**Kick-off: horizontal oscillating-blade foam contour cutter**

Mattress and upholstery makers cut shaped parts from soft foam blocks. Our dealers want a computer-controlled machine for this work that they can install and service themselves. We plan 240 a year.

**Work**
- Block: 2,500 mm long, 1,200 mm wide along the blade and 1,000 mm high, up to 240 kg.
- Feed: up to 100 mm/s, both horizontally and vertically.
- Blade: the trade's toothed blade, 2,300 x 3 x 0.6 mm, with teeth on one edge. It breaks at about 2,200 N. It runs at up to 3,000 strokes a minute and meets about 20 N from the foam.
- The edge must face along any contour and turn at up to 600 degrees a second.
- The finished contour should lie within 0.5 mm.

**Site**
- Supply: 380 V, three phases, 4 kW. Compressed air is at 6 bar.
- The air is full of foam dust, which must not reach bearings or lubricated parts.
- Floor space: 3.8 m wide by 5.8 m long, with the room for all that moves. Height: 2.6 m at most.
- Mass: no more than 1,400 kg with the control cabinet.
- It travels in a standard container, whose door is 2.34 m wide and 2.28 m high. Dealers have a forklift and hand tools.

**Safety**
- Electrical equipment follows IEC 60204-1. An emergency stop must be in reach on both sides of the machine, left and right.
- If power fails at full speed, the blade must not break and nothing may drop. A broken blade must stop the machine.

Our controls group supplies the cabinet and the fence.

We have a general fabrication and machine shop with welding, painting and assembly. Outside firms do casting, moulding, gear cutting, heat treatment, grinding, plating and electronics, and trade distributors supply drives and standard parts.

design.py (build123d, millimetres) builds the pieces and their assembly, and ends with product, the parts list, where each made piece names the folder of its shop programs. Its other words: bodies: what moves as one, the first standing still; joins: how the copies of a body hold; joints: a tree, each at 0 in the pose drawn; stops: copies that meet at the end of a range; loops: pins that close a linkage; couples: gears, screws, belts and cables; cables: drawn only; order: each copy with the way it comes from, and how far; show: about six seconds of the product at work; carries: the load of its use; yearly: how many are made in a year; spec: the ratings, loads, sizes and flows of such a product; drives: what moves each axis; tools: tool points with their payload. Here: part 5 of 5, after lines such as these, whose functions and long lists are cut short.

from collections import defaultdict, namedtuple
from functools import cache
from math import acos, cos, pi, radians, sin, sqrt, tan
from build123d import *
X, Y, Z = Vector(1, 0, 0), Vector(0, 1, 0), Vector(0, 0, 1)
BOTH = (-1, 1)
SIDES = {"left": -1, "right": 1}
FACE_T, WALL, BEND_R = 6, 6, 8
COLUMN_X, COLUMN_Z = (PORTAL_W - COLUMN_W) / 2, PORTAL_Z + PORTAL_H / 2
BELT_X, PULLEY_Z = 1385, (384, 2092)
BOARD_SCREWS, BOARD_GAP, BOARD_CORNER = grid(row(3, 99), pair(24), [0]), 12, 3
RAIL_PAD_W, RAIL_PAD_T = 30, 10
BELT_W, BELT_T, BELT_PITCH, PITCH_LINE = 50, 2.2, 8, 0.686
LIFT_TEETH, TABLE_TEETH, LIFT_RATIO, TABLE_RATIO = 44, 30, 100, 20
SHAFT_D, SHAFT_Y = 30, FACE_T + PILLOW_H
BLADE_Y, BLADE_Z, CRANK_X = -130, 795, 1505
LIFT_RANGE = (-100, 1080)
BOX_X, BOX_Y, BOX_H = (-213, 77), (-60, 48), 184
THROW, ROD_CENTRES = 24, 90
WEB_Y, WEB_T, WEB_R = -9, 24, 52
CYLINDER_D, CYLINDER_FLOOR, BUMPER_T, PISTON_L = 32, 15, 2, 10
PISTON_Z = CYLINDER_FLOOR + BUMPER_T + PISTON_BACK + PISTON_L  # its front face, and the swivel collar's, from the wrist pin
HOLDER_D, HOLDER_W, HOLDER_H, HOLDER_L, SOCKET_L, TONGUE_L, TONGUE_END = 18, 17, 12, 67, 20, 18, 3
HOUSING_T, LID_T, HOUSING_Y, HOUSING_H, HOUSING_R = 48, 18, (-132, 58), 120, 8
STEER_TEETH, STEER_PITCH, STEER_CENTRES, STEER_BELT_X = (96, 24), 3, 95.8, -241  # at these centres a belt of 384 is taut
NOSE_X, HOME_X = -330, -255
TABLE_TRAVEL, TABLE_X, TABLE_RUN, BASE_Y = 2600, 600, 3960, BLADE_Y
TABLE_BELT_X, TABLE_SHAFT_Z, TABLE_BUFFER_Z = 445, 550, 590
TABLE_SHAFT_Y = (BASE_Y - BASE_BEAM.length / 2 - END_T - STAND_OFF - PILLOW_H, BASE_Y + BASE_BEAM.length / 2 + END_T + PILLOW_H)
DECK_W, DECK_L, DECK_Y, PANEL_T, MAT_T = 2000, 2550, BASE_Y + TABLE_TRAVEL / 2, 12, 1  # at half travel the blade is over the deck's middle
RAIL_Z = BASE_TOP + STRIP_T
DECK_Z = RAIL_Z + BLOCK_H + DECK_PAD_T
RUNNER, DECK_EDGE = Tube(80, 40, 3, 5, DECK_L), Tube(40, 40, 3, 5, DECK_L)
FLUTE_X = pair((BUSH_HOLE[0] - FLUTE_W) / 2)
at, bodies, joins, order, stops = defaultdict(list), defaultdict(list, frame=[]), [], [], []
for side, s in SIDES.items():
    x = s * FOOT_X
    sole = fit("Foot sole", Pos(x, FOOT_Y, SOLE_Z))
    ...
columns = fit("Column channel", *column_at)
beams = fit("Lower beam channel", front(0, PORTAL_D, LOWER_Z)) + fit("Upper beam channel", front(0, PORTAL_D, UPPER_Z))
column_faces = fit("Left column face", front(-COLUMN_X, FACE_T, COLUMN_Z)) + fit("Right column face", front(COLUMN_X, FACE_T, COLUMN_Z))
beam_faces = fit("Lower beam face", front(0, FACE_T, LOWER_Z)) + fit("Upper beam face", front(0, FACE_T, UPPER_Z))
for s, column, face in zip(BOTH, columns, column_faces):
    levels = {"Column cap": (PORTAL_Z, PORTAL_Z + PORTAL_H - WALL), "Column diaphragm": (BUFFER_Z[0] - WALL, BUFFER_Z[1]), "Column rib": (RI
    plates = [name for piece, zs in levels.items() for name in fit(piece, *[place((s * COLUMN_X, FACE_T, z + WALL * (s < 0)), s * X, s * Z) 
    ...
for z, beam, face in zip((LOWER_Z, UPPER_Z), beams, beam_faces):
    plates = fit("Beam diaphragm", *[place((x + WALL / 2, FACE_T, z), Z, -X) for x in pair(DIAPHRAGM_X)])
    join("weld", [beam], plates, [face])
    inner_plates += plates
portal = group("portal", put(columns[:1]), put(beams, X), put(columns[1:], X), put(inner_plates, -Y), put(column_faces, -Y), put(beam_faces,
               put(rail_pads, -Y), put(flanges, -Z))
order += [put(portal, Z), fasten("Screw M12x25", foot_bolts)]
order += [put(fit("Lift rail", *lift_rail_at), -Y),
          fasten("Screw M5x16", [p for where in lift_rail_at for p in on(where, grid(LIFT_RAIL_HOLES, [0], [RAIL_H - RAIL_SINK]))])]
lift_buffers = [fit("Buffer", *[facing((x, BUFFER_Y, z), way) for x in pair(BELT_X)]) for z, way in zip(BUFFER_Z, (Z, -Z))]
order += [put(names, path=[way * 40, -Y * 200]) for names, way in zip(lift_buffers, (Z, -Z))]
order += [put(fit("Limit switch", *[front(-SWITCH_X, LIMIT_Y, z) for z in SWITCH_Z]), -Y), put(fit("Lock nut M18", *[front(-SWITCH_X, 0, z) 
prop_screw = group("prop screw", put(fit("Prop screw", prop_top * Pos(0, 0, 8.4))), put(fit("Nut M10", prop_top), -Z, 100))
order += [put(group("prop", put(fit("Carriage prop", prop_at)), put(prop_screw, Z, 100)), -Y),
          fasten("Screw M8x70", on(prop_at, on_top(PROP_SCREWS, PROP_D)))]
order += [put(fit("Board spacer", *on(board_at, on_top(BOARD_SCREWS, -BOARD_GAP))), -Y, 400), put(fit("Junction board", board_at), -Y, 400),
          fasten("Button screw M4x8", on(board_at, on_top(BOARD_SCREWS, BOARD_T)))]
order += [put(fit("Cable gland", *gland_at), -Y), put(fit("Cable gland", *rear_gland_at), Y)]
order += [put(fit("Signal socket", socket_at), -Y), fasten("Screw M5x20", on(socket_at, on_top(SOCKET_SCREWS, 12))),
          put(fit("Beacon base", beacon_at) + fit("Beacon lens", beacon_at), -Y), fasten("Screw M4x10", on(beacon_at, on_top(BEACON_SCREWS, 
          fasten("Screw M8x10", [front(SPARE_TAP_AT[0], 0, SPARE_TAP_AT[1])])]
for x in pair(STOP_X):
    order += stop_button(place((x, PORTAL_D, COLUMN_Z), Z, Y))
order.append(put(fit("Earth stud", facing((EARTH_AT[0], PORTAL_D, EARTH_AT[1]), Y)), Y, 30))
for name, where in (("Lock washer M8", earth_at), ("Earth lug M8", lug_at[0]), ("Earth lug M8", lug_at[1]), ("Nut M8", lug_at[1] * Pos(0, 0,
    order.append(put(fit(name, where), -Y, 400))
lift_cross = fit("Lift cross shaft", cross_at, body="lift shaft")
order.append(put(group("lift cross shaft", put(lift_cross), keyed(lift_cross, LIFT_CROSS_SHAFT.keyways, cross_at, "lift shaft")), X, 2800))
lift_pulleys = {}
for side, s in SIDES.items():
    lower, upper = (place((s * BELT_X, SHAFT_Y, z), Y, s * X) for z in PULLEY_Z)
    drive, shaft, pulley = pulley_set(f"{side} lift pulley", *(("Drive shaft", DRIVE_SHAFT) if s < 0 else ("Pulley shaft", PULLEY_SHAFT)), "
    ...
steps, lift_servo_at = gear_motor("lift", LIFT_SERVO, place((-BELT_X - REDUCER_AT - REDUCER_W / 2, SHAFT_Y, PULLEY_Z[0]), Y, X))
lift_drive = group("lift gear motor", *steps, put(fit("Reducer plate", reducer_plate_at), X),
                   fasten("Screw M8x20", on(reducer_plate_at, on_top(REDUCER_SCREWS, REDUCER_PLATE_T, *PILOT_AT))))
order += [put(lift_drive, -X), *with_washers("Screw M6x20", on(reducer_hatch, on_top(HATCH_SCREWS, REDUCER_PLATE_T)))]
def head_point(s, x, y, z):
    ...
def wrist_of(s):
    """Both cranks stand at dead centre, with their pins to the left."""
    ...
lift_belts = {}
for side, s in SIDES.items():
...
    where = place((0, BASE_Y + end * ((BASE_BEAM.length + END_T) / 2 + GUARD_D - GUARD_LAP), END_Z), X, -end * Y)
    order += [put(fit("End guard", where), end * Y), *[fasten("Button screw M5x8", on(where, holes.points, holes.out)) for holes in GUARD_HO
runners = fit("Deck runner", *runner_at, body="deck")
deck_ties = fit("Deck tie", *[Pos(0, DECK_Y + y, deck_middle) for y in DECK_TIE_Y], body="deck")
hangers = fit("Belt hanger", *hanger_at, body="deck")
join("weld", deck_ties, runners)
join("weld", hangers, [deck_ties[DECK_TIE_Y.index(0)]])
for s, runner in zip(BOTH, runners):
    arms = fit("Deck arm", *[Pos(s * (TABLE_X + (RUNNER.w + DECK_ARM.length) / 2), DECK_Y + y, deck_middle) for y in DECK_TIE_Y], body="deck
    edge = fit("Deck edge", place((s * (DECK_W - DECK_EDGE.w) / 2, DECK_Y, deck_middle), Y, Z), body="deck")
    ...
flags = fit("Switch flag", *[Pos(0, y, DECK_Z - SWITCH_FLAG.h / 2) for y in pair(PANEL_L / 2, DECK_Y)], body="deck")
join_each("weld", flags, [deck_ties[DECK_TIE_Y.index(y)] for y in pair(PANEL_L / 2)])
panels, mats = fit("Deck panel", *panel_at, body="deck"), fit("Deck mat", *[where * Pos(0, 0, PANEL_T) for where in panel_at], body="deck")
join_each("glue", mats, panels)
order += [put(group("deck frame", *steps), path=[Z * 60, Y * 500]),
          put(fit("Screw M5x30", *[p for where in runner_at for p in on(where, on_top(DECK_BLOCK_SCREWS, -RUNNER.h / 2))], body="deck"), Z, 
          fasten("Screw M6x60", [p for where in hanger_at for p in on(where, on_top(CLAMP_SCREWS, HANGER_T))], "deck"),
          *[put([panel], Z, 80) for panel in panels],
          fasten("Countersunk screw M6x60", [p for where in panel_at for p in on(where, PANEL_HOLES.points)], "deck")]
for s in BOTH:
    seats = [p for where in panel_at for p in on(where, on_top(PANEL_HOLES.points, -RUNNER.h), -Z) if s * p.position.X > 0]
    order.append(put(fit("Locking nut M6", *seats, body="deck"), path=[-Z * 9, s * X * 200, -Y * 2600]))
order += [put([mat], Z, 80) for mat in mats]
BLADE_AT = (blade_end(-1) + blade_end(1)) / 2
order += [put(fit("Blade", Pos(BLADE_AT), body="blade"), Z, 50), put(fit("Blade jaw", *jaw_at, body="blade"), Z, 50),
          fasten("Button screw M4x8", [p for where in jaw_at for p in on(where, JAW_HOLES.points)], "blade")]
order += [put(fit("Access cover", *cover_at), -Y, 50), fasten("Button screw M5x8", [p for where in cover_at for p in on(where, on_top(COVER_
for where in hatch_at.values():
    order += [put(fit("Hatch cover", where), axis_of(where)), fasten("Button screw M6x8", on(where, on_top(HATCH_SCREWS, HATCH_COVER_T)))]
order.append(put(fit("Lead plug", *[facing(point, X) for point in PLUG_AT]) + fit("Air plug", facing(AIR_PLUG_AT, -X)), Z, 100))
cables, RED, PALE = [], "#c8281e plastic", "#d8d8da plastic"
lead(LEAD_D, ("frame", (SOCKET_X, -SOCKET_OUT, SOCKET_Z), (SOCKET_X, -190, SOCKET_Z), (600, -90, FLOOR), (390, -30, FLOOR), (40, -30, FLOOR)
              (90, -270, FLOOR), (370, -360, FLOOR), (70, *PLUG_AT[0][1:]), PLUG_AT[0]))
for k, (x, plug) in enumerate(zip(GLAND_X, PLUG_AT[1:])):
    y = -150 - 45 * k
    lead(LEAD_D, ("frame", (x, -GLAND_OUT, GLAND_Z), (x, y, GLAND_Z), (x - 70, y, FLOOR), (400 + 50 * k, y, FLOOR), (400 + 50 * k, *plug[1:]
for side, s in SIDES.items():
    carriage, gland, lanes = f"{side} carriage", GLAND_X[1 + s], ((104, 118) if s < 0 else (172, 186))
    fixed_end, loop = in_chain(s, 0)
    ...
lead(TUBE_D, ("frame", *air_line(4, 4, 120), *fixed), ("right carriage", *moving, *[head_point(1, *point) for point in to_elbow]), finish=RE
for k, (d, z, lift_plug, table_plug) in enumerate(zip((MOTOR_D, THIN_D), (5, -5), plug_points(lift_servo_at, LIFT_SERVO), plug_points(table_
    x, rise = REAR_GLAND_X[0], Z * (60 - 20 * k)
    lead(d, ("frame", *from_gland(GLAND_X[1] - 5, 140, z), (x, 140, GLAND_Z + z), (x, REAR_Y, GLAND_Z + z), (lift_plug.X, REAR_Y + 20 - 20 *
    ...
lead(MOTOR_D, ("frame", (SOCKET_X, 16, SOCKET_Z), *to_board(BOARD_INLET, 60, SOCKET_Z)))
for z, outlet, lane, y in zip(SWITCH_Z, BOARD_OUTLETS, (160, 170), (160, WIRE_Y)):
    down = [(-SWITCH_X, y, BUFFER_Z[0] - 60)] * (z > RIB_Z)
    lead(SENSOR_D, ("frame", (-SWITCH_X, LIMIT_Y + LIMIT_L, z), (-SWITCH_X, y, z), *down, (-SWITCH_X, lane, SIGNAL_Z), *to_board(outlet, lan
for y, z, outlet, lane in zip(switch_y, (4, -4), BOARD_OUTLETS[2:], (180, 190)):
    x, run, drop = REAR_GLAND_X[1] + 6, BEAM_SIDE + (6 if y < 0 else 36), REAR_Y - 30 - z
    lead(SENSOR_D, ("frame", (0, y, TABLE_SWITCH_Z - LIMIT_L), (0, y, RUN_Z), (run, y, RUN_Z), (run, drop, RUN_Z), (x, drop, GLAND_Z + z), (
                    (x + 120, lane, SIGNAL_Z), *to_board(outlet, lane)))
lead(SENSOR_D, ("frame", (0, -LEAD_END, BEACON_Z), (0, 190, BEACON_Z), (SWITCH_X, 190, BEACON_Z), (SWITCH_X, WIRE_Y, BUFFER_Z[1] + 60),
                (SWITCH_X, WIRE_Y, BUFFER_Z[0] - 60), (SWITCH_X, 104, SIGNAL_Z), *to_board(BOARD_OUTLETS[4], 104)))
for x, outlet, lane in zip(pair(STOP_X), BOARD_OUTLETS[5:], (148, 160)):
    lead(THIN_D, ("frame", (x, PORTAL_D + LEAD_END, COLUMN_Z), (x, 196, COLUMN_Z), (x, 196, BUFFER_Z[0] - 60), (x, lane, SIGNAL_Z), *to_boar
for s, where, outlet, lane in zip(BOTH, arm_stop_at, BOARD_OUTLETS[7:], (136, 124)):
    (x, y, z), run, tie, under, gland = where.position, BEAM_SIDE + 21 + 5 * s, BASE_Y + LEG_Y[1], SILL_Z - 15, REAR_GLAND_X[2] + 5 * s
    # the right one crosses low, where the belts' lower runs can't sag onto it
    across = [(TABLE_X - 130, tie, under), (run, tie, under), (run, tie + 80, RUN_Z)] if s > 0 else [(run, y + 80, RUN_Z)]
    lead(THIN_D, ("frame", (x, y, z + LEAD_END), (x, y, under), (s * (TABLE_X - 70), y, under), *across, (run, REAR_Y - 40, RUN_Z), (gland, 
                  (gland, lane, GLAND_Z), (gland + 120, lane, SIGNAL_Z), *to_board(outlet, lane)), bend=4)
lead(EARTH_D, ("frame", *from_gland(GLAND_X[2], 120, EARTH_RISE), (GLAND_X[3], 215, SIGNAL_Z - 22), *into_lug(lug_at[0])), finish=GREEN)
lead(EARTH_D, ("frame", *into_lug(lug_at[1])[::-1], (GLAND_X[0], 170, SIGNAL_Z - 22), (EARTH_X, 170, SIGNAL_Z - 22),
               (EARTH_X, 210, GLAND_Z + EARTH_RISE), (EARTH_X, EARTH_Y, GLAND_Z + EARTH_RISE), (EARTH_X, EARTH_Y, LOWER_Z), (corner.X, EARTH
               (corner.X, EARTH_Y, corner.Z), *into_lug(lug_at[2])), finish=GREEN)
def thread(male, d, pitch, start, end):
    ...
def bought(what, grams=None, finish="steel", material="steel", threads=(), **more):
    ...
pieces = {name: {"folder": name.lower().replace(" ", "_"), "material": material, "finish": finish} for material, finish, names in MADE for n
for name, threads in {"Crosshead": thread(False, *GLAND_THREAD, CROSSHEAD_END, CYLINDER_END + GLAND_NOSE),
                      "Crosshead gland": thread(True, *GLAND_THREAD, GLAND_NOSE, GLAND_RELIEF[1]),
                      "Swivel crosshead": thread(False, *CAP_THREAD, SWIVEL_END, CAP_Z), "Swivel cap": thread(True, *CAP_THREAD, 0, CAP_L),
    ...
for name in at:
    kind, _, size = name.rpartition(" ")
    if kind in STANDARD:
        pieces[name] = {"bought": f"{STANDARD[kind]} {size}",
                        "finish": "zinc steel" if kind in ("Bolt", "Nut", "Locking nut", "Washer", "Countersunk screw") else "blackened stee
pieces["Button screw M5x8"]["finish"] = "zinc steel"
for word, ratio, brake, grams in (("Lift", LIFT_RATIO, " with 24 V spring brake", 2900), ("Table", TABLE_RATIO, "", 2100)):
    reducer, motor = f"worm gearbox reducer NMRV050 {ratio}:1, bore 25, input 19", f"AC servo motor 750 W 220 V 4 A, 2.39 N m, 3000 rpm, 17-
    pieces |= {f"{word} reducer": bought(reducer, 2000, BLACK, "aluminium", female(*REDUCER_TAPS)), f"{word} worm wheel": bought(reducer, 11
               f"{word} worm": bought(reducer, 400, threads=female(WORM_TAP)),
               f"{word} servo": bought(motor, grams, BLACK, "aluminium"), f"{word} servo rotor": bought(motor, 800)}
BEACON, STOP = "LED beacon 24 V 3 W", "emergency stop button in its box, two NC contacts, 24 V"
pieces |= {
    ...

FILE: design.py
    "Stop box": bought(STOP, 150, "yellow plastic", "PC"), "Stop button": bought(STOP, 30, "red plastic", "PC"),
    "Board spacer": bought("hexagon spacer M4 x 12, male and female", 4, "brass", "brass",
                           thread(True, 4, 0.7, 0, -WALL) + thread(False, 4, 0.7, BOARD_GAP, BOARD_GAP - 8)),
    "Levelling foot": bought("levelling foot M16 x 110, pad 80", 550, "zinc steel", threads=thread(True, 16, 2, 26, 110)),
    "Blade": bought("toothed blade 2300 x 3 x 0.6, hardened carbon steel", 28, material="spring steel", flexible=True)}


def hinge(name, parent, point, axis, body=None, **more):
    return {"name": name, "type": "hinge", "on": parent, "moves": body or name, "at": point, "axis": axis, **more}


def slide(name, parent, body, point, axis, travel):
    return {"name": name, "type": "slide", "on": parent, "moves": body, "at": point, "axis": axis, "range": travel}


LIFT_TURN, TABLE_TURN = (-360 / (teeth * BELT_PITCH) for teeth in (LIFT_TEETH, TABLE_TEETH))  # degrees of the shaft for each mm
joints = [slide("lift", "frame", "left carriage", (-COLUMN_X, -RAIL_PAD_T, BLADE_Z), Z, LIFT_RANGE),
          slide("right lift", "frame", "right carriage", (COLUMN_X, -RAIL_PAD_T, BLADE_Z), Z, LIFT_RANGE),
          slide("table", "frame", "deck", (0, DECK_Y, RAIL_Z), Y, (-TABLE_TRAVEL, 0)),
          hinge("lift shaft", "frame", (0, SHAFT_Y, PULLEY_Z[0]), X), hinge("lift rotor", "frame", lift_servo_at.position, Y),
          hinge("table shaft", "frame", (0, TABLE_SHAFT_Y[1], TABLE_SHAFT_Z), X), hinge("table rotor", "frame", table_servo_at.position, Y)]
couples = [{"follows": "lift shaft", "drive": "lift", "ratio": LIFT_TURN, "between": [lift_pulleys["left"][0], "Lift belt jaw-1"], "belt": lift_belts["left"][0]},
           {"follows": "right lift", "drive": "lift shaft", "ratio": 1 / LIFT_TURN, "between": ["Lift belt jaw-2", lift_pulleys["right"][0]],
            "belt": lift_belts["right"][0]},
           {"follows": "table shaft", "drive": "table", "ratio": TABLE_TURN, "between": [table_pulleys["left"][0], "Table belt jaw-1"],
            "belt": table_belts["left"][0]},
           {"follows": "lift rotor", "drive": "lift shaft", "ratio": LIFT_RATIO, "between": ["Lift worm-1", "Lift worm wheel-1"], "unit": True},
           {"follows": "table rotor", "drive": "table shaft", "ratio": TABLE_RATIO, "between": ["Table worm-1", "Table worm wheel-1"], "unit": True}]
# Lift: 2.39 N m x 100 x 0.24 (the worm's efficiency at a creep) on a 56 radius gives 1020 N; it is rated at the 53 N m that the reducer bears.
# Table: 2.39 N m x 20 x 0.8 on a 38.2 radius. The drives limit the peak to twice the rating
drives = [{"joint": "lift", "by": ["Lift servo-1", "Lift servo rotor-1"], "rated": 940, "peak": 1880, "speed": 100, "brake": True},
          {"joint": "table", "by": ["Table servo-1", "Table servo rotor-1"], "rated": 1000, "peak": 2000, "speed": 100}]
loops = [{"between": ["blade", "left crosshead"], "at": wrist_of(-1) + X * (PISTON_Z - PISTON_L / 2), "axis": X}]
for k, (side, s) in enumerate(SIDES.items(), 1):
    carriage = f"{side} carriage"
    joints += [hinge(f"{side} lift idler", "frame", (s * BELT_X, SHAFT_Y, PULLEY_Z[1]), X),
               hinge(f"{side} table idler", "frame", (s * TABLE_BELT_X, TABLE_SHAFT_Y[0], TABLE_SHAFT_Z), X),
               hinge(f"{side} crank", carriage, head_point(s, 0, WEB_Y - 40, 0), Y), hinge(f"{side} conrod", f"{side} crank", head_point(s, -s * THROW, 0, 0), Y),
               slide(f"{side} crosshead", carriage, f"{side} crosshead", wrist_of(s), X, (0, 2 * THROW)),
               hinge(f"{side} steering", carriage, head_point(s, STEER_BELT_X, 0, 0), X, f"{side} sleeve", range=(-180, 180)),
               hinge(f"{side} steering rotor", carriage, head_point(s, BOX_X[0], -STEER_CENTRES, 0), X)]
    loops.append({"between": [f"{side} conrod", f"{side} crosshead"], "at": wrist_of(s), "axis": Y})
    couples += [{"follows": f"{side} lift idler", "drive": "lift shaft", "between": lift_pulleys[side][::-1], "belt": lift_belts[side][0]},
                {"follows": f"{side} table idler", "drive": "table shaft", "between": table_pulleys[side][::-1], "belt": table_belts[side][0]},
                {"follows": f"{side} steering rotor", "drive": f"{side} steering", "between": [f"Steering pinion-{k}", f"Steering wheel-{k}"],
                 "belt": f"Steering belt-{k}"}]
    drives += [{"joint": f"{side} crank", "by": [f"Crank servo-{k}", f"Crank servo rotor-{k}"], "rated": 3.5, "peak": 10.5, "speed": 18000},
               {"joint": f"{side} steering", "by": [f"Steering servo-{k}", f"Steering servo rotor-{k}"], "rated": 2.4, "peak": 7.2, "speed": 600}]
    for end, buffers in zip(LIFT_RANGE, lift_buffers):
        stops.append({"joint": "lift" if s < 0 else "right lift", "at": end, "between": [f"Lift belt jaw-{k}", buffers[k - 1]]})
joints.append(slide("stroke", "left sleeve", "blade", head_point(-1, STEER_BELT_X, 0, 0), X, (0, 2 * THROW)))
stops += [{"joint": "table", "at": end, "between": [f"Stop dog-{k}", buffers[0]]} for k, (end, buffers) in enumerate(zip((-TABLE_TRAVEL, 0), table_buffers), 1)]


def cutting(seconds, lift, table, steer, strokes):
    """A stretch of the cut. The controller gears the right head's two servos to the left head's."""
    return {"move": {"lift": lift, "table": table, "left steering": steer, "right steering": steer, "left crank": 360 * strokes, "right crank": -360 * strokes},
            "seconds": seconds, "steady": True}


product = {
    "name": "Horizontal oscillating-blade foam contour cutter", "yearly": 240,
    "pieces": pieces, "bodies": bodies, "joins": joins, "joints": joints, "stops": stops, "loops": loops, "couples": couples, "drives": drives, "cables": cables,
    "order": order,
    "tools": [{"on": "Blade-1", "at": BLADE_AT, "payload_kg": 2}, {"on": "Deck mat-2", "at": (0, DECK_Y, DECK_Z + RUNNER.h + PANEL_T + MAT_T), "payload_kg": 240}],
    "carries": [{"on": ["Deck panel-1", "Deck panel-2", "Deck panel-3"], "newtons": 2400}],
    "show": [cutting(1, 300, 0, 0, 2), cutting(1.5, 300, -900, 0, 5), cutting(0.5, 300, -900, 90, 6), cutting(1, 850, -900, 90, 8), cutting(0.5, 850, -900, 0, 9),
             cutting(1.5, 850, -1700, 0, 12), cutting(0.5, 850, -1700, -90, 13), cutting(1.5, 0, -1700, -90, 16)],
    "spec": {"grams": 1200000, "volts": 380, "watts": 4000,
             "loads": [{"in": "Crosshead-1", "bar": 6}],
             "flows": [{"of": "air", "bar": 0.2, "in": head_point(s, HOME_X, 0, -HOUSING_H / 2 - 12), "out": head_point(s, NOSE_X + 4, HOLDER_W / 2, FLUTE_X[1])}
                       for s in BOTH]}}
